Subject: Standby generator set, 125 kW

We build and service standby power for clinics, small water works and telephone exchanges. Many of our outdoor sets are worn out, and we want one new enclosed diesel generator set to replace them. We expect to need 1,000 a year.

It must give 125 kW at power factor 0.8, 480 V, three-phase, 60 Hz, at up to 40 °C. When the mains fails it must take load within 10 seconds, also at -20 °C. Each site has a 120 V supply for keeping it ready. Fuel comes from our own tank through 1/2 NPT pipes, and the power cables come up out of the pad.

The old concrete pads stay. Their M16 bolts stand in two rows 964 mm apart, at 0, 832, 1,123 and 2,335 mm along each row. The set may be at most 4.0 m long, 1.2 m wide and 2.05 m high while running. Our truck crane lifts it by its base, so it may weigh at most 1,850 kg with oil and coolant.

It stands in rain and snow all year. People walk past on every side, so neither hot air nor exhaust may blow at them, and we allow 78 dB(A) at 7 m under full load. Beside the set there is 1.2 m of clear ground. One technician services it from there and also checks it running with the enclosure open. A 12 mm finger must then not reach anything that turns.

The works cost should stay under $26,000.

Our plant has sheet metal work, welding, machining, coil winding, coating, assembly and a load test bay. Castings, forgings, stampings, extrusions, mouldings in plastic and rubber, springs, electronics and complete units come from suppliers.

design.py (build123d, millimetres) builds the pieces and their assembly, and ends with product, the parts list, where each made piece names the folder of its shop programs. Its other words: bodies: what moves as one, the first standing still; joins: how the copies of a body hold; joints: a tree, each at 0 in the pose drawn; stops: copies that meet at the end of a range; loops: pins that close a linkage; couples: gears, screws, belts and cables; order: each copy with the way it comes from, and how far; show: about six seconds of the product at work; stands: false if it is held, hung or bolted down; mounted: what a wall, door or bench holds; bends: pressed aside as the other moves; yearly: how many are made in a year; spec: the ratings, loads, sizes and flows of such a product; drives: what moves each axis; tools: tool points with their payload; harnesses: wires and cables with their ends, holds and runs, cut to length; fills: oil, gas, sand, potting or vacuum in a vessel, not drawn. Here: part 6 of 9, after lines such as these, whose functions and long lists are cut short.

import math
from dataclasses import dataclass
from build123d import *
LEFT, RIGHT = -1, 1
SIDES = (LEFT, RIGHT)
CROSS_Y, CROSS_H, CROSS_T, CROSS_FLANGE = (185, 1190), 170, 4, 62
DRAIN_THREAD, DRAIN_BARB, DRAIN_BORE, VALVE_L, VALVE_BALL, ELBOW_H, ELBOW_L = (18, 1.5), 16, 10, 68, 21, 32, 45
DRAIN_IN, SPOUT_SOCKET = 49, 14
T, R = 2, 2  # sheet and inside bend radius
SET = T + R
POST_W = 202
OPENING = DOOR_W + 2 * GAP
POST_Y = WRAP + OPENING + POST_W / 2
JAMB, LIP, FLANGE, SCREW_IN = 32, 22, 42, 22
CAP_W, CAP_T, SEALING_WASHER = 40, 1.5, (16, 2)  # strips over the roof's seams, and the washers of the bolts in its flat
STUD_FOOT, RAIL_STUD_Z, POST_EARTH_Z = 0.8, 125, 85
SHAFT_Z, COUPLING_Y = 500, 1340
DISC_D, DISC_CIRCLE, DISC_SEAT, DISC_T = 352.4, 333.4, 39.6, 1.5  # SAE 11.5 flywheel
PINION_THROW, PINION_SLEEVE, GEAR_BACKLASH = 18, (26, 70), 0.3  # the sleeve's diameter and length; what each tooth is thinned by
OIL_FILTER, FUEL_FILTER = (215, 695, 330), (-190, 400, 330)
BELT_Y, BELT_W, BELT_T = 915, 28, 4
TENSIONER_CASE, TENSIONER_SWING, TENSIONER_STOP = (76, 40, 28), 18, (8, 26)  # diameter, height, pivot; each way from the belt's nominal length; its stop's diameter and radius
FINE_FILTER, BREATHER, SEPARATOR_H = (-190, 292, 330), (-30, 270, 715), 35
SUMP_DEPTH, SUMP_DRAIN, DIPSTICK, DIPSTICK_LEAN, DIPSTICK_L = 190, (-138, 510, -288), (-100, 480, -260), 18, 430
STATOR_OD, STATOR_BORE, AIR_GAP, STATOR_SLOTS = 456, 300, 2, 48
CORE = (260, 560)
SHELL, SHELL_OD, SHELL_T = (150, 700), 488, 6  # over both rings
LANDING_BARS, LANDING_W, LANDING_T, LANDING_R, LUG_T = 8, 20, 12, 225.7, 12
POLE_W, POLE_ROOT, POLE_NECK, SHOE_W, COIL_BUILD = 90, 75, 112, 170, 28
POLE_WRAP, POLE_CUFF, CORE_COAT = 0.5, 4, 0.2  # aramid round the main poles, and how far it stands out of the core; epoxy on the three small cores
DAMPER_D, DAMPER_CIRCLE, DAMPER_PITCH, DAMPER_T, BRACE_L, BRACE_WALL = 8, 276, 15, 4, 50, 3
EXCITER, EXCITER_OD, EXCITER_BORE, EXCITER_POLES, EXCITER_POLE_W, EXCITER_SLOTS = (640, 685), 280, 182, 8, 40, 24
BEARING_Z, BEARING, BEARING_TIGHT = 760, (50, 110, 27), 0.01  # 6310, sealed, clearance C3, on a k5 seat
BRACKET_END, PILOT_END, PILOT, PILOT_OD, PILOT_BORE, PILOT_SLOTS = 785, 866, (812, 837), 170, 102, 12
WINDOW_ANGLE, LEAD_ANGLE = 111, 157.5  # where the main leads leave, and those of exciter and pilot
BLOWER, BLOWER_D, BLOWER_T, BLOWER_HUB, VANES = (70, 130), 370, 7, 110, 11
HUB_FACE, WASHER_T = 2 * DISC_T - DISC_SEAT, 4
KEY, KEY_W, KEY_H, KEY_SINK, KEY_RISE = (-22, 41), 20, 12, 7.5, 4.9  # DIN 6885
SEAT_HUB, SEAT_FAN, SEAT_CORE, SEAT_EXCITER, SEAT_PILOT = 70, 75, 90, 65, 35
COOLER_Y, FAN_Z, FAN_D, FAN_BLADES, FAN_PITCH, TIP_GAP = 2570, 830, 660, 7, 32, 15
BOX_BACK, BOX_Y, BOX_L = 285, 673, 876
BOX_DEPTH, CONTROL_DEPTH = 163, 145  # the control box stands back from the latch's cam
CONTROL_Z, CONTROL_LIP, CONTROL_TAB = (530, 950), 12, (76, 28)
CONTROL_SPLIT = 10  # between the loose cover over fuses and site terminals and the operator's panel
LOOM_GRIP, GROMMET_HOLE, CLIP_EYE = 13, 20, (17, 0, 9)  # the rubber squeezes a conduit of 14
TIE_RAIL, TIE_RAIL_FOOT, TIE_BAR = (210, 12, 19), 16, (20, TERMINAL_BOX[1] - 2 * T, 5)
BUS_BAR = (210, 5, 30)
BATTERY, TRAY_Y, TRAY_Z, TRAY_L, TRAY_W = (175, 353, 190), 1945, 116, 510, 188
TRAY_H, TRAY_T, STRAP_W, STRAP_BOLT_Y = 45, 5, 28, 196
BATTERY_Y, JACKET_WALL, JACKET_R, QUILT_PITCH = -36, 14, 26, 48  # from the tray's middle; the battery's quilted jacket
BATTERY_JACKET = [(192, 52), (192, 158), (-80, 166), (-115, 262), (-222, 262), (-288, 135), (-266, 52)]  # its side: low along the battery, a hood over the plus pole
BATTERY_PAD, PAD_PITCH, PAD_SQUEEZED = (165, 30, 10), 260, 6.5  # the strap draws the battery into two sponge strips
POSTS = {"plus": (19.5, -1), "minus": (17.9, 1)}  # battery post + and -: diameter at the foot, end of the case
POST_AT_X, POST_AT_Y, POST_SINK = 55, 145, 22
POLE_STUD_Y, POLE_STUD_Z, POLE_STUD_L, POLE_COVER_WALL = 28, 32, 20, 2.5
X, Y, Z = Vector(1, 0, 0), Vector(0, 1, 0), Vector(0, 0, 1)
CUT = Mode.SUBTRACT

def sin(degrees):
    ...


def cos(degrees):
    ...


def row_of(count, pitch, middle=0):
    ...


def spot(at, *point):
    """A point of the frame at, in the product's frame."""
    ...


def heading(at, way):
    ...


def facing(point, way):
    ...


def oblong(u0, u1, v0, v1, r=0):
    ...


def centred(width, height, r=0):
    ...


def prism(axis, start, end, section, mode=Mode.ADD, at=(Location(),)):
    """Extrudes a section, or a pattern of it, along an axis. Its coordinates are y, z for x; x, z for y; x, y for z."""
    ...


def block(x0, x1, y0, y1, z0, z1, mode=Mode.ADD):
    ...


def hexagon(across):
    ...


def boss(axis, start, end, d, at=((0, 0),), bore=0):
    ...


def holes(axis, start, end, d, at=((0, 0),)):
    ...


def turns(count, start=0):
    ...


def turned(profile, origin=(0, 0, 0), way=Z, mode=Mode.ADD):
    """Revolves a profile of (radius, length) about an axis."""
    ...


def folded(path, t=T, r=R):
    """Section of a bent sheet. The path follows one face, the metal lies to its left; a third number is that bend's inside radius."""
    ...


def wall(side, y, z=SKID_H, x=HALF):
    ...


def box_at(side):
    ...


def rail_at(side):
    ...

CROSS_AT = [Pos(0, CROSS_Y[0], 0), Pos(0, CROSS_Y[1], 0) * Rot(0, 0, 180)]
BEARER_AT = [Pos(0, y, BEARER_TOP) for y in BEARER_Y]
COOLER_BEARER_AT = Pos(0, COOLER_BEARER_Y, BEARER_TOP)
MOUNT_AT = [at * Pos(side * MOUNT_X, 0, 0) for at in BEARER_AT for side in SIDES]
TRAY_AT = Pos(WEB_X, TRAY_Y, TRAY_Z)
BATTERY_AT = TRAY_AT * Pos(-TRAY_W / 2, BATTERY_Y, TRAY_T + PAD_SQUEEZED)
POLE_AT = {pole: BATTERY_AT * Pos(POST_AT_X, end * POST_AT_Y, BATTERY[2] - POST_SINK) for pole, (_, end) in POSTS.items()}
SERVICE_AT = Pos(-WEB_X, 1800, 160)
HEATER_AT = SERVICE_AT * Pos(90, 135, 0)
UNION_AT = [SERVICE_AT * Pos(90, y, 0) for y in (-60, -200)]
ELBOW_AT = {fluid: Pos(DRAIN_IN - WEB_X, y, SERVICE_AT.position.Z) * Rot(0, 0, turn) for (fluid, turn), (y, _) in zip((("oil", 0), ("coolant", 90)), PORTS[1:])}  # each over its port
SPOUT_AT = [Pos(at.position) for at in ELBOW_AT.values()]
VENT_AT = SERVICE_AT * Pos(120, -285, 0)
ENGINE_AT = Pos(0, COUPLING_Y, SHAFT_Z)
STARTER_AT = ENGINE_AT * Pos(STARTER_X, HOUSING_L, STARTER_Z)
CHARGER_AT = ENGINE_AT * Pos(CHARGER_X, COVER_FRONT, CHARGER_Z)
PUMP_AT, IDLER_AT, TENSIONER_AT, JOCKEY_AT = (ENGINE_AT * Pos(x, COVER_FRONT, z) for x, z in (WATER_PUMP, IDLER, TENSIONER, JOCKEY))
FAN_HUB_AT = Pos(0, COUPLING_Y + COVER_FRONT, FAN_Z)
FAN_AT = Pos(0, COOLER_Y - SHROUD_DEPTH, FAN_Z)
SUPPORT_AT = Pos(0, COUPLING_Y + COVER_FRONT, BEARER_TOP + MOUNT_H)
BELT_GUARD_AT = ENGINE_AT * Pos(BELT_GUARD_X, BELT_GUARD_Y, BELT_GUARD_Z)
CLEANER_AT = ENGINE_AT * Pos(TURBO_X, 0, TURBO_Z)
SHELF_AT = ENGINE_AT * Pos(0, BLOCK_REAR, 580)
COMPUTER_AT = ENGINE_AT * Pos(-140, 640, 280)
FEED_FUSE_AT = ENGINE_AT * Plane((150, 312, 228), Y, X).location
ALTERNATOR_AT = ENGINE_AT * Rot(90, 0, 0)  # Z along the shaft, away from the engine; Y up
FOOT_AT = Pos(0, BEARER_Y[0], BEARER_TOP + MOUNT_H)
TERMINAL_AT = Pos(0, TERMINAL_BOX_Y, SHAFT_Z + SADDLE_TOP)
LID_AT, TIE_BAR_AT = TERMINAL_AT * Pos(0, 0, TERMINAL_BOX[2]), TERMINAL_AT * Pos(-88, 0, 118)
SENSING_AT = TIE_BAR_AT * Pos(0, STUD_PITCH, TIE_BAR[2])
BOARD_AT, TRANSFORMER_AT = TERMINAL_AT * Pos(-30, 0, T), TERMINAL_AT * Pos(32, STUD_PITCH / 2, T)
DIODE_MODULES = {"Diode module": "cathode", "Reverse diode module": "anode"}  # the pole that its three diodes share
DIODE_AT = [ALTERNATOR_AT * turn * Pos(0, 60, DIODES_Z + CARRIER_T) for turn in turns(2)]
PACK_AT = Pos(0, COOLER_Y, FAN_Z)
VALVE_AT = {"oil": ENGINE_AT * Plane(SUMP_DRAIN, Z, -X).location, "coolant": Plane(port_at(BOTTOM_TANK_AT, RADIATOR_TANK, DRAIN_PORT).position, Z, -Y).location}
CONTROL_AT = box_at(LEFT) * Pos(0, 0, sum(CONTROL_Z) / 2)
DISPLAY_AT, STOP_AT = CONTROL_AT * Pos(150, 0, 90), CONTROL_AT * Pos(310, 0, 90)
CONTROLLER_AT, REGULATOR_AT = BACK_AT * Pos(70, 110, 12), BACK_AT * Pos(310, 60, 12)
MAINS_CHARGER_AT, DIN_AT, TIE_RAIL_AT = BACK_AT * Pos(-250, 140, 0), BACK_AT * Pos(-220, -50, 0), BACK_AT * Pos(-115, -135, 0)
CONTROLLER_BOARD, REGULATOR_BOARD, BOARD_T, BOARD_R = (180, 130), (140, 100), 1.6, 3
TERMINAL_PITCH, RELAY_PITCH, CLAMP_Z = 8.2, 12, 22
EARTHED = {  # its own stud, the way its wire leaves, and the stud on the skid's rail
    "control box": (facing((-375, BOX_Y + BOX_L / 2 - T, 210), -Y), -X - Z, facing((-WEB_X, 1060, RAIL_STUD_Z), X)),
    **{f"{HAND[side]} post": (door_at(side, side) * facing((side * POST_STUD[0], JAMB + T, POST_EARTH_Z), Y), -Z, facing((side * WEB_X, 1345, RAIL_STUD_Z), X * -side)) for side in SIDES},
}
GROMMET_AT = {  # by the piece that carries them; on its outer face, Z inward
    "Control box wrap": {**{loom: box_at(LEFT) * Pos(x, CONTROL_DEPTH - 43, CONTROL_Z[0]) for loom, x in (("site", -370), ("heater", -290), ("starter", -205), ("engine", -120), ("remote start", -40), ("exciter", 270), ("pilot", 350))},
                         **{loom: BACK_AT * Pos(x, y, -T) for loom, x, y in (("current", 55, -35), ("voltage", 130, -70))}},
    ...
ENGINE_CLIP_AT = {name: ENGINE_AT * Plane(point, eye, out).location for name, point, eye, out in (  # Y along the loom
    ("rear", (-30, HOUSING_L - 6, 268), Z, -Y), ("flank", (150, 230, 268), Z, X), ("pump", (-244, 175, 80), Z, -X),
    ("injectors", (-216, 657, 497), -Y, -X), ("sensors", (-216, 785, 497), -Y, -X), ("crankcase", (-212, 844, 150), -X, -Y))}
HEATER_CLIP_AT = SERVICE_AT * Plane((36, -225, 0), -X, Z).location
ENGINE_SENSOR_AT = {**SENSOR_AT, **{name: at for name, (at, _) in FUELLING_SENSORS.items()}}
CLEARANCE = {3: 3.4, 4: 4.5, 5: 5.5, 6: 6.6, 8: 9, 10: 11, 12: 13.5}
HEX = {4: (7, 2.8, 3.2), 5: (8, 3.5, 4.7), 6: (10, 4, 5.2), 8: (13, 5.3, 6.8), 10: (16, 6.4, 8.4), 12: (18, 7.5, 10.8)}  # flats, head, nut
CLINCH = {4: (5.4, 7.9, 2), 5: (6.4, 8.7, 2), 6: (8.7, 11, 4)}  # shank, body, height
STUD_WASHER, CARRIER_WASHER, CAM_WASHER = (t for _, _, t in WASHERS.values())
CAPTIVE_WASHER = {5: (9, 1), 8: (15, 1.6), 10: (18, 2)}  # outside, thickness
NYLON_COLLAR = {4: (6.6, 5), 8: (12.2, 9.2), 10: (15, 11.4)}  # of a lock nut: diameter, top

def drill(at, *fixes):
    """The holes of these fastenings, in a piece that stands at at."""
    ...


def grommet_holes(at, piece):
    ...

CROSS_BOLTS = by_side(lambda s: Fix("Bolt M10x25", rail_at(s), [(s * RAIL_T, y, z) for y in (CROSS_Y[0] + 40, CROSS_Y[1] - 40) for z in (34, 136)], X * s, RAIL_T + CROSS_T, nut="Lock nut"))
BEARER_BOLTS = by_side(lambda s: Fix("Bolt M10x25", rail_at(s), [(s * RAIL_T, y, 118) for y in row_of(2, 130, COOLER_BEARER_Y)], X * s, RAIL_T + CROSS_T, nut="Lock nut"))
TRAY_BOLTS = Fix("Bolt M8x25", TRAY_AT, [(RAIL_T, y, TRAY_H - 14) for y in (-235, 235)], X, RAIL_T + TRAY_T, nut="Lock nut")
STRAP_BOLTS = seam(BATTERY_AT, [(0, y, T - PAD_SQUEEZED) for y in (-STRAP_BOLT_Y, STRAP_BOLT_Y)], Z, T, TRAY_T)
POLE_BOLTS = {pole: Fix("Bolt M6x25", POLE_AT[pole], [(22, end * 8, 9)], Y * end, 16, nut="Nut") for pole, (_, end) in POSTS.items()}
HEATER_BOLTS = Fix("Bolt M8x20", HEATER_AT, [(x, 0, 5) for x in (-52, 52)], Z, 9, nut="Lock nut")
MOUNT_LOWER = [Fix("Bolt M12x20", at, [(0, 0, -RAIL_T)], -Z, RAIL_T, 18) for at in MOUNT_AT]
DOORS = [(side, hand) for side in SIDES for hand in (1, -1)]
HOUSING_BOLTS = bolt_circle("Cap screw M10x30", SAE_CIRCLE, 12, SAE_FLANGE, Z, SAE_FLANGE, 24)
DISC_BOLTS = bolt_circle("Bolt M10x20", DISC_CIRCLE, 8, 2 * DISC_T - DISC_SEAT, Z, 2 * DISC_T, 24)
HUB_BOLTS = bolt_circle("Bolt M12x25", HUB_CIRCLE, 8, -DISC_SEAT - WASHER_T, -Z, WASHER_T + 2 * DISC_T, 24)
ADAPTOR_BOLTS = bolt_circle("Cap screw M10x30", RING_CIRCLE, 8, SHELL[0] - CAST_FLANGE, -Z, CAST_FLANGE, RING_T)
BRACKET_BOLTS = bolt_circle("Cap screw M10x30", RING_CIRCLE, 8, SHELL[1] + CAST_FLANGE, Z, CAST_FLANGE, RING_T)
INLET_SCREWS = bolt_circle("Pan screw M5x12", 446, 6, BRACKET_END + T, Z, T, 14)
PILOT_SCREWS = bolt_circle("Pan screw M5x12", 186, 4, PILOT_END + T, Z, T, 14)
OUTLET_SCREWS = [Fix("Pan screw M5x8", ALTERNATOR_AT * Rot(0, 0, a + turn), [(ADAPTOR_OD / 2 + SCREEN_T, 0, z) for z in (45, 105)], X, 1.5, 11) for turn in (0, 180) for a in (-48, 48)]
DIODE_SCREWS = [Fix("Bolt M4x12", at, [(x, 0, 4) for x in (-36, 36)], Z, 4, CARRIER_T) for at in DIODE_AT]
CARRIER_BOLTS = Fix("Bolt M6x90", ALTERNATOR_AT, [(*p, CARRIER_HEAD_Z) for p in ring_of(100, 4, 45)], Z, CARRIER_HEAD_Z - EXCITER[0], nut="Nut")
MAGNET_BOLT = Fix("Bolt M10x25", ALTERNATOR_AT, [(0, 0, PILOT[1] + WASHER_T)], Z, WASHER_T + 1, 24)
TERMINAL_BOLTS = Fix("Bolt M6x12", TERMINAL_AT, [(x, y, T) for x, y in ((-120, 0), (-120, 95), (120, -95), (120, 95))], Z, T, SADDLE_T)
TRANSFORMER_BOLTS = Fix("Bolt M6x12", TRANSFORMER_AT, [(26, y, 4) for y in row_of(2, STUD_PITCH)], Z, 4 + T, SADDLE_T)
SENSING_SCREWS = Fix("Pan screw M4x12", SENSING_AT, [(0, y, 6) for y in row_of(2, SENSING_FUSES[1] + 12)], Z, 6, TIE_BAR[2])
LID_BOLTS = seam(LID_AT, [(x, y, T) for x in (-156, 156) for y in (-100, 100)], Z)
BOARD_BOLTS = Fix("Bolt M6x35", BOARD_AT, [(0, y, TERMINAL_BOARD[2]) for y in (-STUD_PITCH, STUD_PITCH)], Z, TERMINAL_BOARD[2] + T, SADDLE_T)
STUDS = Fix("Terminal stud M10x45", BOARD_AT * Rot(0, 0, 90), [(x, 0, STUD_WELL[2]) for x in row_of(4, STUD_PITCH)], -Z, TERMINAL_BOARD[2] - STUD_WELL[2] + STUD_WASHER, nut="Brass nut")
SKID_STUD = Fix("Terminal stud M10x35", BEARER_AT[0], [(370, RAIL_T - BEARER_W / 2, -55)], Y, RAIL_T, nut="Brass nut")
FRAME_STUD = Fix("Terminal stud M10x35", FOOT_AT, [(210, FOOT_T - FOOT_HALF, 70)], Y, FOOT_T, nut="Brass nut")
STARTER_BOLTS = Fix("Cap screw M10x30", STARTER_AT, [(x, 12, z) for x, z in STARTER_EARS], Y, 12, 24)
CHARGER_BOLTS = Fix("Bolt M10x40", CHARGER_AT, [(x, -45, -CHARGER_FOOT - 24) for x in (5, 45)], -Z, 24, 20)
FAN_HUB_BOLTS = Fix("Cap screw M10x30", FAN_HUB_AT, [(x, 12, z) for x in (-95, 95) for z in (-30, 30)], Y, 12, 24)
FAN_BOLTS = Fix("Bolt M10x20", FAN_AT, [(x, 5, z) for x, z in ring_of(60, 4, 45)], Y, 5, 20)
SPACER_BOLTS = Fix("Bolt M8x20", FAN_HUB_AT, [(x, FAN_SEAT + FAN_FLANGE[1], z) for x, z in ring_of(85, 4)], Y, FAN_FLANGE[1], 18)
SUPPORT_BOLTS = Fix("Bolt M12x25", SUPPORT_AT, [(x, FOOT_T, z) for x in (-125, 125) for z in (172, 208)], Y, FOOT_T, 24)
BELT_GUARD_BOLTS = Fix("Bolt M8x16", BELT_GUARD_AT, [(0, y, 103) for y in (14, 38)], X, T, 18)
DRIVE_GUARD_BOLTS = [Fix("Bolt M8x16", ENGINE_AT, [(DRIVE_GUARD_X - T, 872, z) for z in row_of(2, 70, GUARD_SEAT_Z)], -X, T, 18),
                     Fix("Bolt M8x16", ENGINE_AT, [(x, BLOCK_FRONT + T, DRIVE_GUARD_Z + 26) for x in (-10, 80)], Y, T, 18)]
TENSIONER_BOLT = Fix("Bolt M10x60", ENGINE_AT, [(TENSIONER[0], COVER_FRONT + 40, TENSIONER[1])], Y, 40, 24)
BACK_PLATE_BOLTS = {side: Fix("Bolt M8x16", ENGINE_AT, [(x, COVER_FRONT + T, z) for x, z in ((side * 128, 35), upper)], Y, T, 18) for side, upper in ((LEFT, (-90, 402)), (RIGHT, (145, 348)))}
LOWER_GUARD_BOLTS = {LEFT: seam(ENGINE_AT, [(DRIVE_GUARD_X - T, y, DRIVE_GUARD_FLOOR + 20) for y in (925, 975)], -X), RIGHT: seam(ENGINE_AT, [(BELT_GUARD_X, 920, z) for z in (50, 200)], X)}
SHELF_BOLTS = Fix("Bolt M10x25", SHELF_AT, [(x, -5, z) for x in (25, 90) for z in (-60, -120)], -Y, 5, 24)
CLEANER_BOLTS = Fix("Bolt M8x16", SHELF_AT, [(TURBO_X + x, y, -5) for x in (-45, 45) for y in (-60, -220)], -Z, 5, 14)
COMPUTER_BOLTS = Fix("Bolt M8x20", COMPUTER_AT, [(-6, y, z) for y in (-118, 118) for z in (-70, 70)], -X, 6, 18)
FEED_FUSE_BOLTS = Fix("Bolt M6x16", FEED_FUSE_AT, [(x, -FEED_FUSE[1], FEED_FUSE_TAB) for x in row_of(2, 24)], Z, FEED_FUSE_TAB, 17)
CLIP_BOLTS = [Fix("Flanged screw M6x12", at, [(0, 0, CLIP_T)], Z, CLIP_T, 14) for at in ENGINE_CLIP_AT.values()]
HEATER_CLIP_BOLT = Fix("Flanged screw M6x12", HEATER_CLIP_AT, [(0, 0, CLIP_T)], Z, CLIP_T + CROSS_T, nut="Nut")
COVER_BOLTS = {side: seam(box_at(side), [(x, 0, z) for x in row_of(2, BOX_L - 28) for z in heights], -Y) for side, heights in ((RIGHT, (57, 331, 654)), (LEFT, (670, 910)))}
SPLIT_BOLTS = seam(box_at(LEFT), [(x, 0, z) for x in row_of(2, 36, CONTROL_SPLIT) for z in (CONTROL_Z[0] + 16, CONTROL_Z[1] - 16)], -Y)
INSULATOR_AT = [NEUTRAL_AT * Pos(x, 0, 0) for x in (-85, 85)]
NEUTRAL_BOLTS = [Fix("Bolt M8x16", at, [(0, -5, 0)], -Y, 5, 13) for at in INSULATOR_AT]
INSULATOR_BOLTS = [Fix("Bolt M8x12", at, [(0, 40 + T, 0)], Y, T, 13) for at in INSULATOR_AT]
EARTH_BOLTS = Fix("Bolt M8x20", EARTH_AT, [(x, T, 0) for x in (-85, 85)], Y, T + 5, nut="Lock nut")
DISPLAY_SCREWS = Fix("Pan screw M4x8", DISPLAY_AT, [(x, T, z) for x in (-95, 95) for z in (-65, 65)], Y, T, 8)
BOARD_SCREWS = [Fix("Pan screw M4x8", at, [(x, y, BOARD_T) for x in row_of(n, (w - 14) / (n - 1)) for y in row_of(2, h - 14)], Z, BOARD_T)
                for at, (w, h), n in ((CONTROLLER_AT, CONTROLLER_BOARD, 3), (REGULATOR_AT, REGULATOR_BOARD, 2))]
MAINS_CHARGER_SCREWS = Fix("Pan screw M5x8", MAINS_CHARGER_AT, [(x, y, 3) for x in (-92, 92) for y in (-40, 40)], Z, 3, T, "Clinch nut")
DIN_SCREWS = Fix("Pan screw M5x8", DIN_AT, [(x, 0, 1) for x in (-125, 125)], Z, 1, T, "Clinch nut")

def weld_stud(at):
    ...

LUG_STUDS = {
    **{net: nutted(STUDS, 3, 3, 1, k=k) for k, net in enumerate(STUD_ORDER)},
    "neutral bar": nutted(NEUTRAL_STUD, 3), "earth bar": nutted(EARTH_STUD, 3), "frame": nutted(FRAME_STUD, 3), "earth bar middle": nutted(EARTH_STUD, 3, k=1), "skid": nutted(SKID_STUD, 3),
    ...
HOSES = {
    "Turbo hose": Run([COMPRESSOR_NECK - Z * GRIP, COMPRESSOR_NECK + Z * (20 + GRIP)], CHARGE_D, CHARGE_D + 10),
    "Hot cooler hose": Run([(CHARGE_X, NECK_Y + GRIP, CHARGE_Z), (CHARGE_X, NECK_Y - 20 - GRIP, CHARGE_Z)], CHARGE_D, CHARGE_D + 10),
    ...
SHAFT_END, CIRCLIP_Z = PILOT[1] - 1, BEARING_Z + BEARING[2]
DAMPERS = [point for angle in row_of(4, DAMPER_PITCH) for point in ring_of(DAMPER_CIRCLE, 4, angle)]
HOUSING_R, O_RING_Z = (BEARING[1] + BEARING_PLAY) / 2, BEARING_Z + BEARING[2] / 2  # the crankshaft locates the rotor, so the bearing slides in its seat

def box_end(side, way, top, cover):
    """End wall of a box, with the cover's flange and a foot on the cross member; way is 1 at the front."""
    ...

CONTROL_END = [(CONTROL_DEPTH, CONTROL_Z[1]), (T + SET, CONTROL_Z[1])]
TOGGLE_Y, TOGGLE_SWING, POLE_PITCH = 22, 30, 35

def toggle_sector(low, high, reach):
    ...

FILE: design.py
def make_breaker_toggle():
    with BuildPart() as p:
        boss("x", -8, 8, 20, [(TOGGLE_Y, 0)])
        prism("x", -8, 8, toggle_sector(-TOGGLE_SWING / 2 - 8, -TOGGLE_SWING / 2 + 8, 52))
    return p.part


BUS_BAR_HOLES = [(x, CLEARANCE[8]) for x, _, _ in EARTH_BOLTS.points] + [(x, CLEARANCE[10]) for x in row_of(3, 40)]


def make_bus_bar():  # 30 x 5, lug holes M10
    with BuildPart() as p:
        Box(*BUS_BAR, align=(Align.CENTER, Align.MAX, Align.CENTER))
        for x, d in BUS_BAR_HOLES:
            holes("y", -BUS_BAR[1], 0, d, [(x, 0)])
    return p.part


def make_bar_insulator():
    with BuildPart() as p:
        turned([(0, 0), (14, 0), (14, 8), (20, 14), (20, 26), (14, 32), (14, 40), (0, 40)], way=Y)
        drill(INSULATOR_AT[0], NEUTRAL_BOLTS[0], INSULATOR_BOLTS[0])
    return p.part


def make_control_box_rear_leg():
    return box_end(LEFT, -1, CONTROL_END, CONTROL_Z[1] - CONTROL_LIP + 3)


def make_control_box_front_leg():
    with BuildPart() as p:
        add(box_end(LEFT, 1, CONTROL_END, CONTROL_Z[1] - CONTROL_LIP + 3))
        grommet_holes(box_at(LEFT), "Control box front leg")
    return p.part

def make_control_box_wrap():
    low, high = CONTROL_Z
    with BuildPart() as p:
        prism("x", T - BOX_L / 2, BOX_L / 2 - T, folded([(T + SET, low), (CONTROL_DEPTH, low), (CONTROL_DEPTH, high), (T + SET, high)]))
        for edge, way in ((low, 1), (high, -1)):  # lips behind the covers keep out spray; their tabs take the bolts
            prism("x", *row_of(2, BOX_L - (12 if way < 0 else 56)), folded([(T, edge + way * CONTROL_LIP), (T, edge), (12, edge)][::way]))
            block(*row_of(2, CONTROL_TAB[0], CONTROL_SPLIT), T, 2 * T, edge + way * CONTROL_LIP, edge + way * CONTROL_TAB[1])
        grommet_holes(box_at(LEFT), "Control box wrap")
        standoffs = [(box_at(LEFT).inverse() * place).position for fix in BOARD_SCREWS for place in fix.places]
        holes("y", CONTROL_DEPTH - T, CONTROL_DEPTH, 7.1, [(q.X, q.Z) for q in standoffs])
        drill(box_at(LEFT), MAINS_CHARGER_SCREWS, DIN_SCREWS, SPLIT_BOLTS)
    return p.part


def make_tie_rail():  # the looms are tied to it between clamps and grommets
    x, y, z = TIE_RAIL[0] / 2, TIE_RAIL[1] / 2, TIE_RAIL[2] - T
    with BuildPart() as p:
        prism("y", -y, y, folded([(-x - TIE_RAIL_FOOT, 0), (-x, 0), (-x, z), (x, z), (x, 0), (x + TIE_RAIL_FOOT, 0)]))
    return p.part


def control_front(x0, x1):
    half = (CONTROL_Z[1] - CONTROL_Z[0]) / 2
    prism("y", 0, T, oblong(x0, x1, -half, half, 4))
    drill(CONTROL_AT, COVER_BOLTS[LEFT], SPLIT_BOLTS)


def make_service_cover():  # carries no wires, so that the set runs with it off
    with BuildPart() as p:
        control_front(-BOX_L / 2, CONTROL_SPLIT - 0.5)
    return p.part


def make_control_box_cover():  # the operator's panel
    display, stop = (tuple((CONTROL_AT.inverse() * at).position)[::2] for at in (DISPLAY_AT, STOP_AT))
    with BuildPart() as p:
        control_front(CONTROL_SPLIT, BOX_L / 2)
        prism("y", 0, T, oblong(-86, 86, -56, 56, 3), CUT, [display])
        holes("y", 0, T, 22.5, [stop])  # 22 mm hole
        drill(CONTROL_AT, DISPLAY_SCREWS)
    return p.part


def make_grommet():  # grips the conduit
    r, bore = GROMMET_HOLE / 2, LOOM_GRIP / 2
    with BuildPart() as p:
        turned([(bore, -4), (r + 3, -4, 2), (r + 3, 0), (r, 0), (r, T), (r + 2, T), (r, T + 4), (bore, T + 4)])
    return p.part


DISPLAY_SOCKET = (-60, 30, -35)


def make_display():
    with BuildPart() as p:
        prism("y", -12, 0, oblong(-105, 105, -75, 75, 8))
        prism("y", 0, 30, oblong(-85, 85, -55, 55, 3))
        prism("y", -12, -11, oblong(-60, 60, -10, 58, 2), CUT)
        boss("y", -13.5, -12, 18, [(x, -42) for x in row_of(6, 28)])
        prism("y", 24, 30, oblong(-3.6, 3.6, -3.6, 3.6), CUT, [DISPLAY_SOCKET[::2]])
        drill(DISPLAY_AT, DISPLAY_SCREWS)
    return p.part


def make_stop_button():  # 22 mm device
    with BuildPart() as p:
        turned([(0, -34), (20, -32, 4), (20, -20), (10, -18), (10, -10), (15, -10), (15, 0), (11, 0), (11, 16), (10, 16), (10, 48), (0, 48)], way=Y)
    return p.part


def make_stop_button_nut():
    with BuildPart() as p:
        prism("y", T, T + 7, hexagon(27))
        holes("y", T, T + 7, 22)
    return p.part


def circuit_board(size, at, fix):
    with BuildPart() as p:
        prism("z", 0, BOARD_T, oblong(-size[0] / 2, size[0] / 2, -size[1] / 2, size[1] / 2, BOARD_R))
        drill(at, fix)
    return p.part


def make_controller_board():
    return circuit_board(CONTROLLER_BOARD, CONTROLLER_AT, BOARD_SCREWS[0])


def make_regulator_board():
    return circuit_board(REGULATOR_BOARD, REGULATOR_AT, BOARD_SCREWS[1])


def make_battery_charger():
    with BuildPart() as p:
        prism("z", 0, 3, oblong(-100, 100, -55, 55, 5))
        prism("z", 3, 50, oblong(-82, 82, -55, 55, 5))
        prism("z", 50, 62, oblong(-1.5, 1.5, -50, 50), at=[(x, 0) for x in row_of(11, 14)])
        drill(MAINS_CHARGER_AT, MAINS_CHARGER_SCREWS)
    return p.part


def make_din_rail():  # hat 35 x 7.5
    half = [(13.5, 0), (13.5, 6.5), (17.5, 6.5), (17.5, 7.5), (12.5, 7.5), (12.5, 1)]
    with BuildPart() as p:
        prism("x", -140, 140, [*half, *[(-y, z) for y, z in half[::-1]]])
        drill(DIN_AT, DIN_SCREWS)
    return p.part


def make_rail_device(width, height, depth):  # a terminal, fuse holder or relay with a DIN foot
    half = [(17.6, 7.5), (17.6, 6.3), (16.9, 6.3), (17.6, 3), (height / 2, 3), (height / 2, depth * 0.7), (height / 4, depth * 0.7), (height / 4, depth)]
    with BuildPart() as p:
        prism("x", -width / 2, width / 2, [*half, *[(-y, z) for y, z in half[::-1]]])
        clamps = row_of(2 if width > 2 * RELAY_PITCH else 1, RELAY_PITCH)
        for end in (-1, 1):  # each clamp with its screw
            holes("y", end * (height / 2 - 4), end * height / 2, 5.5, [(x, CLAMP_Z) for x in clamps])
            holes("z", depth * 0.7 - 4, depth * 0.7, 5.5, [(x, end * (height / 2 - 7)) for x in clamps])
        if width < TERMINAL_PITCH:
            holes("z", depth - 12, depth, 3)  # for a bridge
    return p.part


def make_terminal_bridge():
    with BuildPart() as p:
        block(-3, TERMINAL_PITCH + 3, -2.5, 2.5, 0, 5)
        boss("z", -11, 0, 3.04, [(0, 0), (TERMINAL_PITCH, 0)])
    return p.part


def battery_post(d):
    return [(0, 0), (d / 2, 0), (d / 2 - 17 / 18, 17), (0, 17)]  # taper 1 in 9


def make_battery():
    w, length, h = BATTERY
    with BuildPart() as p:
        block(-w / 2, w / 2, -length / 2, length / 2, 0, h)
        chamfer(p.faces().sort_by(Axis.Z)[-1].edges(), 3)
        for d, end in POSTS.values():
            prism("z", h - POST_SINK, h, oblong(-36, 40, -40, 40, 5), CUT, [(POST_AT_X, end * POST_AT_Y)])
            turned(battery_post(d), (POST_AT_X, end * POST_AT_Y, h - POST_SINK))
    return p.part


def jacket_body(wall=0):
    (front, hem), *_, (_, crown), nape, bulge, heel = BATTERY_JACKET
    side = [(front, hem - JACKET_R), (front, crown), nape, bulge, (heel[0], hem - JACKET_R)]
    half = BATTERY[0] / 2 + JACKET_WALL - wall
    with BuildPart() as p:
        prism("x", -half, half, [corner[:2] for corner in folded(side, wall)[len(side):]])
        fillet([edge for edge in p.edges().filter_by(Axis.X) if edge.center().Z > hem], 3 * JACKET_R - wall)
        fillet([edge for end in (0, -1) for edge in p.faces().sort_by(Axis.X)[end].edges() if edge.center().Z > hem], JACKET_R - wall)
    return p.part


def make_battery_jacket():  # keeps the battery warm on standby, and the engine's heat off it
    (front, hem), lip, throat, brow, *_ = BATTERY_JACKET
    half = BATTERY[0] / 2 + JACKET_WALL
    with BuildPart() as p:
        add(jacket_body())
        add(jacket_body(JACKET_WALL), mode=CUT)
        prism("z", 0, hem, centred(3 * half, 4 * front), CUT)
        prism("x", -half, half, [lip, (*throat, 40), brow, (front, brow[1])], CUT)
        prism("z", 0, BATTERY[2], centred(*BATTERY[:2]), CUT)
        prism("z", 0, BATTERY[2], centred(STRAP_W + 2, BATTERY[1] + 8), CUT)  # passes over the strap
        prism("z", lip[1] - 5, BATTERY[2], centred(BATTERY[0] + 8, 44), CUT)
        add(BATTERY_AT.inverse() * POLE_AT["plus"] * pole_hood(POLE_COVER_WALL + 1), mode=CUT)
        holes("z", hem, brow[1], 12, [(side * (half + 2), y) for side in SIDES for y in row_of(9, QUILT_PITCH, -44)])  # quilting
    return p.part


def post_clamp(pole):
    d, end = POSTS[pole]
    with BuildPart() as p:
        boss("z", 2, 16, 31)
        block(0, 30, -8, 8, 2, 16)
        block(-9, 9, 0, end * POLE_STUD_Y, 2, 16)
        boss("z", 2, POLE_STUD_Z, 22, [(0, end * POLE_STUD_Y)])
        boss("z", POLE_STUD_Z, POLE_STUD_Z + POLE_STUD_L, 10, [(0, end * POLE_STUD_Y)])  # stud M10
        turned(battery_post(d), mode=CUT)
        block(0, 30, -1, 1, 2, 16, CUT)
        drill(POLE_AT[pole], POLE_BOLTS[pole])
    return p.part


def make_stud_boot(name):
    """Covers a live stud and its nut; the cable's lug leaves through the side toward X."""
    stud = LUG_STUDS[name]
    flats, _, nut = HEX[stud.d]
    start, r, end = sum(stud.lugs) + 0.5, flats * 0.65, 2 * stud.d
    roof = start + nut + CAPTIVE_WASHER[stud.d][1]
    with BuildPart() as p:
        turned([(r, start), (r + 3, start), (r + 2, end + 3, 5), (0, end + 3), (0, end), (stud.d / 2, end), (stud.d / 2, roof), (r, roof)])
        block(0, r + 3, 0.5 - r, r - 0.5, start, roof, CUT)
    return p.part


def pole_hood(grow):
    """The room that the plus clamp takes, with its bolt, stud and nut."""
    top, back = POLE_STUD_Z + POLE_STUD_L + grow, -POLE_STUD_Y - 12 - grow
    with BuildPart() as p:
        prism("x", -17 - grow, 31 + grow, [(back, 4), (19 + grow, 4), (19 + grow, 22 + grow), (grow - 14, top), (back, top)])
        fillet([edge for edge in p.edges() if edge.center().Z > 5], 2 + grow)
    return p.part


def make_pole_cover():  # pushed onto the stud's tip
    stud, tip = [(0, -POLE_STUD_Y)], POLE_STUD_Z + POLE_STUD_L
    with BuildPart() as p:
        add(pole_hood(POLE_COVER_WALL))
        add(pole_hood(0), mode=CUT)
        boss("z", tip - 6, tip, 16, stud, 10)
        prism("y", 10 - POLE_STUD_Y, POLE_STUD_Y, oblong(-12, 12, POLE_STUD_Z - 8, tip + 5, 4), CUT)  # way out for the cable
    return p.part


def make_post_clamp_plus():
    return post_clamp("plus")


def make_post_clamp_minus():
    return post_clamp("minus")


# ---------------------------------------------------------------- standard parts
def shank(d, length):
    turned([(0, 0), (d / 2, 0), (d / 2, 0.6 - length), (d / 2 - 0.6, -length), (0, -length)])


def make_bolt(d, length):
    flats, head, _ = HEX[d]
    with BuildPart() as p:
        prism("z", 0, head, hexagon(flats))
        shank(d, length)
    return p.part


def make_sealing_bolt(d, length):  # its captive washer has a bonded rubber face
    outside, t = SEALING_WASHER
    with BuildPart() as p:
        add(Pos(0, 0, t) * make_bolt(d, length))
        boss("z", 0, t, outside)
    return p.part


def make_cap_screw(d, length):
    with BuildPart() as p:
        boss("z", 0, d, HEX[d][0])
        prism("z", 0.45 * d, d, hexagon(0.8 * d), CUT)
        shank(d, length)
    return p.part


def make_pan_screw(d, length):
    r, head = {4: (4, 3.1), 5: (4.75, 3.7)}[d]
    with BuildPart() as p:
        turned([(0, 0), (r, 0), (r, 0.45 * head), (0.6 * r, head), (0, head)])
        prism("z", 0.4 * head, head, oblong(-0.45 * d, 0.45 * d, -0.5, 0.5), CUT, turns(4)[:2])
        shank(d, length)
    return p.part


def make_flanged_screw(d, length):
    with BuildPart() as p:
        turned([(0, 0), (6.8, 0), (6.8, 1.2), (5, 1.2), (2.8, 3.3), (0, 3.3)])
        prism("z", 1, 3.3, hexagon(4), CUT)
        shank(d, length)
    return p.part


def make_nut(d):
    flats, _, height = HEX[d]
    with BuildPart() as p:
        prism("z", 0, height, hexagon(flats))
        holes("z", 0, height, d)
    return p.part


def make_lock_nut(d):
    collar, top = NYLON_COLLAR[d]
    with BuildPart() as p:
        add(make_nut(d))
        boss("z", HEX[d][2], top, collar, bore=d)
    return p.part


def make_washer_nut(d):
    outside, t = CAPTIVE_WASHER[d]
    with BuildPart() as p:
        boss("z", 0, t, outside, bore=d)
        add(Pos(0, 0, t) * make_nut(d))
    return p.part


def make_washer(bore, d, t):
    with BuildPart() as p:
        boss("z", 0, t, d, bore=bore)
    return p.part


def make_clinch_nut(d):
    neck, body, height = CLINCH[d]
    with BuildPart() as p:
        turned([(d / 2, -0.9), (neck / 2, -0.9), (neck / 2, 0), (body / 2, 0), (body / 2, height), (d / 2, height)])
    return p.part


def make_rivet(d, grip):
    head = [(0.875 * d, 0), (0.55 * d, 0.42 * d), (0, 0.6 * d)]
    with BuildPart() as p:
        turned([*head[::-1], (d / 2, 0), (d / 2, -grip), *[(r, -grip - z) for r, z in head]])
    return p.part


def make_standoff():
    with BuildPart() as p:
        boss("z", 0, 14, 7.1, bore=4)
    return p.part


def make_weld_stud():
    with BuildPart() as p:
        turned([(0, 0), (7, 0), (7, STUD_FOOT), (2.5, STUD_FOOT), (2.5, 12), (0, 12)])
    return p.part


# ---------------------------------------------------------------- where each copy stands, and the order of assembly
PLACES, JOINS, BODIES, JOINTS, STOPS, LOOPS = {}, [], {"frame": []}, [], [], []


def place(piece, *places, body="frame"):
    """Notes copies of a piece and gives their names."""
    row = PLACES.setdefault(piece, [])
    names = [f"{piece}-{len(row) + k + 1}" for k in range(len(places))]
    row += places
    if body != "frame":
        BODIES.setdefault(body, []).extend(names)
    return names


def last(piece):
    return f"{piece}-{len(PLACES[piece])}"


def copy_at(piece, at):
    return f"{piece}-{PLACES[piece].index(at) + 1}"


def step(names, way=None, travel=0, **how):
    return [{"put": names, **({"from": [round(v, 6) for v in way], "travel": travel} if travel else {}), **how}]


def put(piece, at, way=None, travel=0, join=(), body="frame", **how):
    """A step that brings one or more copies from way; join is its kind, then the copies that they are joined to."""
    names = place(piece, *(at if isinstance(at, list) else [at]), body=body)
    JOINS.extend([name, other, join[0]] for name in names for other in join[1:])
    return step(names, way, travel, **how)


def group(name, steps, way=None, travel=0, **how):
    return [{"group": name, "steps": steps}, *step(["@" + name], way, travel, **how)]


def way_in(first, then):
    """The straight moves from a fastener's place outward."""
    return [[round(v, 3) for v in move] for move in (first, *then)]


def batches(places, then):
    """All at once, or one by one if then gives each its own further moves."""
    return [([at], then(at.position)) for at in places] if callable(then) else [(places, then)]


def clinch(host, *fixes, then=()):
    return [s for fix in fixes for places, moves in batches(fix.places, then)
            for s in put(f"Clinch nut M{fix.d}", [at * facing((0, 0, -fix.grip - fix.into), -Z) for at in places], join=("press", host), path=way_in(fix.out * -5, moves))]


def fasten(*fixes, body="frame", then=(), nuts=()):
    """Screws, then their nuts; then and nuts are the further moves by which they get in."""
    steps = []
    for fix in fixes:
        for places, moves in batches(fix.places, then):
            steps += put(fix.screw, places, body=body, path=way_in(fix.out * (fix.length + 1), moves))
        for places, moves in batches(fix.places, nuts) if fix.nut not in ("", "Clinch nut") else ():
            steps += put(f"{fix.nut} M{fix.d}", [at * facing((0, 0, -fix.grip), -Z) for at in places], body=body, path=way_in(fix.out * (fix.grip - fix.length - 1), moves))
    return steps


def under(fix, depth):
    return [at * Pos(0, 0, -depth) for at in fix.places]


def from_cross_member(point):
    return [Y * math.copysign(80, BOX_Y - point.Y)]


def from_shaft(point):
    return [Vector(point.X, 0, point.Z - SHAFT_Z)]


def from_fan(point):
    return [Vector(point.X, 0, point.Z - FAN_Z)]


def through_adaptor(point):
    """To the nearest of the adaptor's windows, and out."""
    radial, r = from_shaft(point)[0], DISC_CIRCLE / 2
    window = Vector(math.copysign(r * cos(22), radial.X), 0, math.copysign(r * sin(22), radial.Z))
    return [window - radial - Y * 70, window]


def lined(piece, at, lining, offset, *fixes, studs=()):
    """A wall panel with its earth studs, its clinch nuts and its lining."""
    steps = put(piece, at) + [s for stud in studs for s in put("Weld stud M5x12", stud, heading(at, Y), 20, ("weld", last(piece)))]
    return steps + clinch(last(piece), *fixes) + put(lining, at * Pos(offset, T, 0), heading(at, Y), 60, ("glue", last(piece)))


def band(at, *pipes):
    return put("Exhaust band clamp", at, join=("clamp", *pipes), in_place="opened")


def grommets(host):
    return [s for at in GROMMET_AT[host].values() for s in put("Grommet", at, heading(at, -Z), 15, ("snap", f"{host}-1"))]


def lug_nut(stud, body="frame", travel=30, then=()):
    """The nut that clamps a stud's ring lugs, once the wires are laid."""
    return put(f"Washer nut M{stud.d}", stud.at * Pos(0, 0, sum(stud.lugs)), body=body, path=way_in(heading(stud.at, Z * travel), then))


def earth_nuts(name):
    return [s for at in EARTHED[name][::2] for s in lug_nut(weld_stud(at))]


def stud_boot(name, out):
    stud = LUG_STUDS[name]
    axis = heading(stud.at, Z)
    return put(f"Stud boot M{stud.d}", Plane(stud.at.position, out, axis).location, axis, 20, ("press", stud.on))


def hose(name, *necks):
    """A hose is pushed tight onto its necks, and gets a clip at each end."""
    run = HOSES[name]
    clips = [facing(mouth + way * (16 if run.d > 40 else 9), way) for mouth, way in run.mouths]
    return put(name, run.at, join=("press", *necks), in_place="threaded") + put(f"Hose clip {run.d}", clips, join=("clamp", last(name)), in_place="opened")


def hinge(name, at, axis, on="frame", **more):
    JOINTS.append({"name": name, "type": "hinge", "on": on, "moves": name, "at": [round(v, 3) for v in at], "axis": [round(v, 6) for v in axis], **more})


def drain_valve(fluid):
    at, name = VALVE_AT[fluid], f"{fluid} drain"
    pair = place("Drain valve", at) + place("Drain valve lever", at, body=name)
    hinge(name, spot(at, 0, 0, VALVE_BALL), heading(at, X), range=[0, 90], holds_by=pair)
    STOPS.extend({"joint": name, "at": end, "between": pair[::-1]} for end in (0, 90))
    return step(pair, heading(at, Z), 40)


def skid_steps():
    left, right = "Skid rail left-1", "Skid rail right-1"
    sills = [wall(side, POST_Y) * Pos(hand * (POST_W + OPENING) / 2, JAMB, 0) for side, hand in DOORS]
    return [
        *put("Skid rail left", rail_at(LEFT)),
        *put("Machine bearer", BEARER_AT, X, 50, ("weld", left, right)),  # MAG fillets
        *put("Skid rail right", rail_at(RIGHT), X, 50),
        *put("Door sill", sills[:2], Z, 30, ("weld", left)), *put("Door sill", sills[2:], Z, 30, ("weld", right)),
        *put("Service bracket", SERVICE_AT, X, 50, ("weld", left)), *fasten(SKID_STUD, then=[Z * -60]),
        *[s for *_, at in EARTHED.values() for s in put("Steel weld stud M5x12", at, heading(at, Z), 20, ("weld", left if at.position.X < 0 else right))],
        *put("Cross member", CROSS_AT, Z, 200), *fasten(*CROSS_BOLTS.values(), nuts=from_cross_member),
        *put("Cooler bearer", COOLER_BEARER_AT, Z, 120), *fasten(*BEARER_BOLTS.values()),
        *group("tray", put("Battery tray", TRAY_AT) + clinch("Battery tray-1", STRAP_BOLTS), Z, 100), *fasten(TRAY_BOLTS),
        *put("Battery pad", [BATTERY_AT * Pos(0, y, -PAD_SQUEEZED) for y in row_of(2, PAD_PITCH)], Z, 60, ("glue", "Battery tray-1")),
        *put("Isolator", MOUNT_AT, Z, 30), *fasten(*MOUNT_LOWER),
        *put("Fuel union", UNION_AT, Z, 40), *put("Breather union", VENT_AT, Z, 40), *put("Drain elbow", list(ELBOW_AT.values()), Z, 40),
        *put("Union nut", [at * Pos(0, 0, -CROSS_T) for at in (*UNION_AT, VENT_AT, *ELBOW_AT.values())], -Z, 30),
        *put("Drain spout", SPOUT_AT, path=way_in(Z * -(SPOUT_SOCKET + 1), [X * 80])),
        *put("Coolant heater", HEATER_AT, Z, 40), *put("Loom clip", HEATER_CLIP_AT, Z, 40), *fasten(HEATER_BOLTS, HEATER_CLIP_BOLT),
    ]


def exciter_rotor_steps():
    at, turning = ALTERNATOR_AT, {"body": "rotor"}
    return [
        *put("Exciter rotor core", at, join=("press", "Shaft-1"), **turning),
        *put("Exciter rotor winding", at, join=("glue", "Exciter rotor core-1"), in_place="wound", **turning),
        *put("Exciter wedge", [at * turn for turn in turns(EXCITER_SLOTS)], -Y, 80, ("glue", "Exciter rotor winding-1"), **turning),
        *put("Carrier spacer", under(CARRIER_BOLTS, CARRIER_WASHER), -Y, 40, **turning), *put("Diode carrier", at, -Y, 30, **turning),
        *put("Large washer M6", under(CARRIER_BOLTS, CARRIER_WASHER), -Y, 10, **turning), *fasten(CARRIER_BOLTS, **turning),
        *[s for half, seat in zip(DIODE_MODULES, DIODE_AT) for s in put(half, seat, -Y, 30, **turning)], *fasten(*DIODE_SCREWS, **turning),
    ]


def rotor_steps():
    at, middle, varnished = ALTERNATOR_AT, sum(CORE) / 2, ("glue", "Rotor core-1")
    shrunk = lambda piece, way, travel: put(piece, at, way, travel, ("press", "Shaft-1"), "rotor")
    steps = put("Shaft", at, body="rotor") + shrunk("Rotor core", -Y, 600)
    steps += put("Damper plate", at * Pos(0, 0, CORE[0] - DAMPER_T), Y, 320, body="rotor") + put("Damper plate", at * Pos(0, 0, CORE[1]), -Y, 320, body="rotor")
    steps += put("Damper bar", [at * Pos(*point) for point in DAMPERS], -Y, 330, ("weld", "Damper plate-1", "Damper plate-2"), "rotor")  # TIG
    poles = [at * turn * Pos(POLE_ROOT, 0, middle) for turn in turns(4)]
    for pole in poles:
        wraps = [pole * Rot(turn, 0, 0) for turn in (0, 180)]
        steps += put("Pole wrap", wraps, -Y, 330, varnished, "rotor")
        steps += put("Field coil", pole * Pos(POLE_WRAP, 0, 0), join=("glue", *[copy_at("Pole wrap", wrap) for wrap in wraps]), body="rotor", in_place="wound")
    for end in (-1, 1):
        steps += put("Coil brace", [at * turn * Pos(0, 0, middle + end * 65) for turn in turns(4)], Y * -end, 160, varnished, "rotor")
    steps += group("exciter rotor", exciter_rotor_steps(), -Y, 220)
    steps += step(place("Bearing inner ring", at * Pos(0, 0, BEARING_Z), body="rotor") + place("Bearing outer ring", at * Pos(0, 0, BEARING_Z)), -Y, 90)
    JOINS.extend([["Bearing inner ring-1", "Shaft-1", "press"], ["Bearing outer ring-1", "Bearing O-ring-1", "press"]])
    steps += put("Circlip", at * Pos(0, 0, CIRCLIP_Z), -Y, 60, ("snap", "Shaft-1"), "rotor")
    steps += shrunk("Alternator fan", Y, 170) + put("Fan circlip", at * facing((0, 0, BLOWER[0]), -Z), Y, 110, ("snap", "Shaft-1"), "rotor")
    steps += put("Hub key", at * Pos(0, SEAT_HUB / 2 - KEY_SINK, 0), Z, 20, body="rotor") + shrunk("Coupling hub", Y, 90)
    for k in (1, 0):
        steps += put("Flex disc", at * Pos(0, 0, k * DISC_T - DISC_SEAT), Y, 20, body="rotor")
    return steps + put("Disc clamp ring", at * Pos(0, 0, -DISC_SEAT - WASHER_T), Y, 20, body="rotor") + fasten(HUB_BOLTS, body="rotor")


def stator_steps():
    """The core is welded into its frame by the landing bars; both rings are machined true to its bore; then it is lined, wound and impregnated."""
    at, welded = ALTERNATOR_AT, ("weld", "Stator shell-1")
    slots = [at * turn for turn in turns(STATOR_SLOTS)]
    bars = [s for turn in turns(LANDING_BARS) for s in put("Landing bar", at * turn, heading(at * turn, X), 20, (*welded, "Stator core-1"))]
    return [
        *put("Stator shell", at), *group("stator pack", put("Stator core", at) + bars, Y, 450),
        *put("Shell ring", at * Pos(0, 0, SHELL[0]), Y, 30, welded), *put("Shell ring", at * Pos(0, 0, SHELL[1]) * Rot(180, 0, 0), -Y, 30, welded),
        *put("Alternator foot", FOOT_AT, -Z, 130, welded), *put("Terminal saddle", TERMINAL_AT, Z, 90, welded),
        *put("Lifting lug", at * Pos(0, SHELL_OD / 2, 320), Z, 40, welded),
        *put("Lead bush", at, join=("snap", "Stator shell-1"), path=way_in(heading(at * Rot(0, 0, WINDOW_ANGLE), X * -40), [Y * -160])),
        *put("Slot liner", slots, Y, 450, ("glue", "Stator core-1")),
        *put("Stator winding", at, join=("glue", *[copy_at("Slot liner", slot) for slot in slots[::12]]), in_place="wound"),
        *put("Slot wedge", slots, Y, 450, ("glue", "Stator core-1")), *fasten(FRAME_STUD, then=[X * 100]),
    ]


def terminal_box_steps():
    box = put("Terminal box", TERMINAL_AT) + clinch("Terminal box-1", LID_BOLTS, then=lambda point: [X * -point.X])
    for end, way in (("rear", -Y), ("front", Y)):
        box += put(f"Terminal box {end} end", TERMINAL_AT, way, 20, ("weld", "Terminal box-1"))
    box += put("Tie bar", TIE_BAR_AT, Z, 80, ("weld", "Terminal box rear end-1", "Terminal box front end-1"))
    board = put("Terminal board", BOARD_AT) + put("Washer M10", under(STUDS, STUDS.grip), Z, 10)
    return [
        *group("terminal box", box + grommets("Terminal box rear end"), Z, 60), *fasten(TERMINAL_BOLTS), *put("Window grommet", TERMINAL_AT, join=("snap", "Terminal saddle-1"), path=way_in(Z * 30, [X * 100, Z * 180])),
        *group("terminal board", board + fasten(STUDS), Z, 200), *fasten(BOARD_BOLTS),
        *put("Current transformer", TRANSFORMER_AT, Z, 200), *fasten(TRANSFORMER_BOLTS),
        *put("Sensing fuse block", SENSING_AT, Z, 100), *fasten(SENSING_SCREWS),
    ]


EXCITER_COIL_AT = [ALTERNATOR_AT * turn * Pos(96, 0, sum(EXCITER) / 2) for turn in turns(EXCITER_POLES)]

def alternator_steps():
    at = ALTERNATOR_AT
    wound = lambda core, winding, places: put(core, at, join=("press", "End bracket-1")) + put(winding, places, join=("glue", last(core)), in_place="wound")
    return [
        *stator_steps(), *put("Adaptor", at, Y, 30), *fasten(ADAPTOR_BOLTS),
        *group("rotor", rotor_steps(), Y, 900),
        *group("end bracket", [
            *put("End bracket", at), *put("Bearing O-ring", at * Pos(0, 0, O_RING_Z), Y, 150, ("snap", "End bracket-1")),
            *group("exciter field", wound("Exciter stator core", "Exciter field coil", EXCITER_COIL_AT), Y, 80),
            *group("pilot stator", wound("Pilot core", "Pilot winding", at), -Y, 80)], -Y, 240),
        *fasten(BRACKET_BOLTS),
        *put("Pilot magnet", at, -Y, 60, body="rotor"), *put("Magnet washer", at, -Y, 40, body="rotor"), *fasten(MAGNET_BOLT, body="rotor"),
        *put("Inlet screen", at * Pos(0, 0, BRACKET_END), -Y, 90), *fasten(INLET_SCREWS), *grommets("Inlet screen"),
        *put("Pilot cover", at * Pos(0, 0, PILOT_END), -Y, 20), *fasten(PILOT_SCREWS), *grommets("Pilot cover"),
        *terminal_box_steps(),
    ]


def engine_steps():
    engine = [name for part in ("block", "turbocharger", "oil drain", "oil feed") for name in place(f"Engine {part}", ENGINE_AT)]
    engine += place("Engine dipstick", ENGINE_AT * Pos(DIPSTICK) * Rot(0, -DIPSTICK_LEAN, 0))
    engine += place("Engine crankshaft", ENGINE_AT, body="rotor") + place("Engine pump pulley", PUMP_AT, body="water pump") + place("Engine idler pulley", IDLER_AT, body="idler pulley")
    hinge("rotor", ENGINE_AT.position, -Y)  # clockwise, seen from the fan
    for name, at in (("fan", FAN_HUB_AT), ("charging pulley", CHARGER_AT), ("water pump", PUMP_AT), ("idler pulley", IDLER_AT)):
        hinge(name, at.position, -Y)
    starter = place("Starter pinion", STARTER_AT, body="pinion") + place("Starter", STARTER_AT) + place("Starter shaft", STARTER_AT, body="starter")
    hinge("starter", STARTER_AT.position, Y)
    hinge("pinion", STARTER_AT.position, -Y, on="starter", type="slide", range=[0, PINION_THROW])
    STOPS.extend({"joint": "pinion", "at": end, "between": starter[:2]} for end in (0, PINION_THROW))
    tensioner = place("Tensioner arm", TENSIONER_AT, body="tensioner") + place("Belt tensioner", TENSIONER_AT)
    hinge("tensioner", TENSIONER_AT.position, -Y, range=[-TENSIONER_SWING, TENSIONER_SWING], holds_by=tensioner)
    hinge("tensioner pulley", JOCKEY_AT.position, -Y, on="tensioner")
    STOPS.extend({"joint": "tensioner", "at": end * TENSIONER_SWING, "between": tensioner} for end in (-1, 1))
    return [
        *step(engine), *drain_valve("oil"),
        *put("Engine support", SUPPORT_AT, -Z, 250), *fasten(SUPPORT_BOLTS),
        *put("Feed fuse holder", FEED_FUSE_AT, X, 100), *fasten(FEED_FUSE_BOLTS),
        *step(starter, path=[[0, 28, 0], [200, 0, 40]]), *fasten(STARTER_BOLTS),
        *step(place("Charging alternator", CHARGER_AT) + place("Charging alternator pulley", CHARGER_AT, body="charging pulley"), Y, 200), *fasten(CHARGER_BOLTS),
        *put("Guard back left", ENGINE_AT, -X, 520), *group("guard back", put("Guard back right", ENGINE_AT) + clinch("Guard back right-1", LOWER_GUARD_BOLTS[RIGHT]), X, 240),
        *fasten(*BACK_PLATE_BOLTS.values()),
        *step(place("Fan hub support", FAN_HUB_AT) + place("Fan hub pulley", FAN_HUB_AT, body="fan"), Y, 100), *fasten(FAN_HUB_BOLTS),
        *step(tensioner + place("Tensioner pulley", JOCKEY_AT, body="tensioner pulley"), Y, 100), *fasten(TENSIONER_BOLT),
        *put("Fan belt", ENGINE_AT * Pos(0, BELT_Y, 0), in_place="wound"),
        *put("Belt guard", BELT_GUARD_AT, X, 160), *fasten(BELT_GUARD_BOLTS),
        *group("lower guard", put("Lower guard", ENGINE_AT) + clinch("Lower guard-1", LOWER_GUARD_BOLTS[LEFT]), Y, 250), *fasten(LOWER_GUARD_BOLTS[RIGHT]),
        *put("Drive guard", ENGINE_AT, -X, 600), *fasten(*DRIVE_GUARD_BOLTS, LOWER_GUARD_BOLTS[LEFT]),  # it comes off the same way, through the left front door
        *put("Fan spacer", FAN_HUB_AT, Y, 40, body="fan"), *fasten(SPACER_BOLTS, body="fan", then=from_fan),
        *put("Fan", FAN_AT, Y, 80, body="fan"), *fasten(FAN_BOLTS, body="fan"),
        *put("Oil filter", ENGINE_AT * Pos(OIL_FILTER), path=[[0, 0, -25], [200, 0, 0]]),
        *[s for name, at in (("Fuel filter", FUEL_FILTER), ("Fine fuel filter", FINE_FILTER)) for s in put(name, ENGINE_AT * Pos(at), path=[[0, 0, -20], [-200, 0, 0]])],
        *put("Engine computer", COMPUTER_AT, -X, 150), *fasten(COMPUTER_BOLTS),
        *[s for name, at in ENGINE_SENSOR_AT.items() for s in put(name, at, -X, 150)],
        *[s for at in ENGINE_CLIP_AT.values() for s in put("Loom clip", at, heading(at, Z), 30)], *fasten(*CLIP_BOLTS),
        *group("alternator", alternator_steps(), -Y, 80), *fasten(HOUSING_BOLTS, then=from_shaft), *fasten(DISC_BOLTS, body="rotor", then=through_adaptor),
        *put("Outlet screen", ALTERNATOR_AT, X, 150), *put("Outlet screen", ALTERNATOR_AT * Rot(0, 0, 180), -X, 150), *fasten(*OUTLET_SCREWS),
        *put("Cleaner bracket", SHELF_AT, -Y, 60), *fasten(SHELF_BOLTS),
        *put("Air cleaner", CLEANER_AT, Z, 200), *fasten(CLEANER_BOLTS),
        *hose("Intake hose", "Engine turbocharger-1", "Air cleaner-1"),
        *put("Intake heat sleeve", CLEANER_AT * Pos(0, 228, 0), join=("glue", "Intake hose-1"), in_place="wound"),
    ]


def cooler_steps(core, tanks, neck):
    """A brazed core with its two tanks and their hose necks, TIG welded."""
    steps = put(core, PACK_AT)
    for tank, at, neck_at in tanks:
        steps += put(tank, at, heading(at, Z), 30, ("weld", last(core))) + put(neck, neck_at, -Y, 20, ("weld", last(tank)))
    return steps
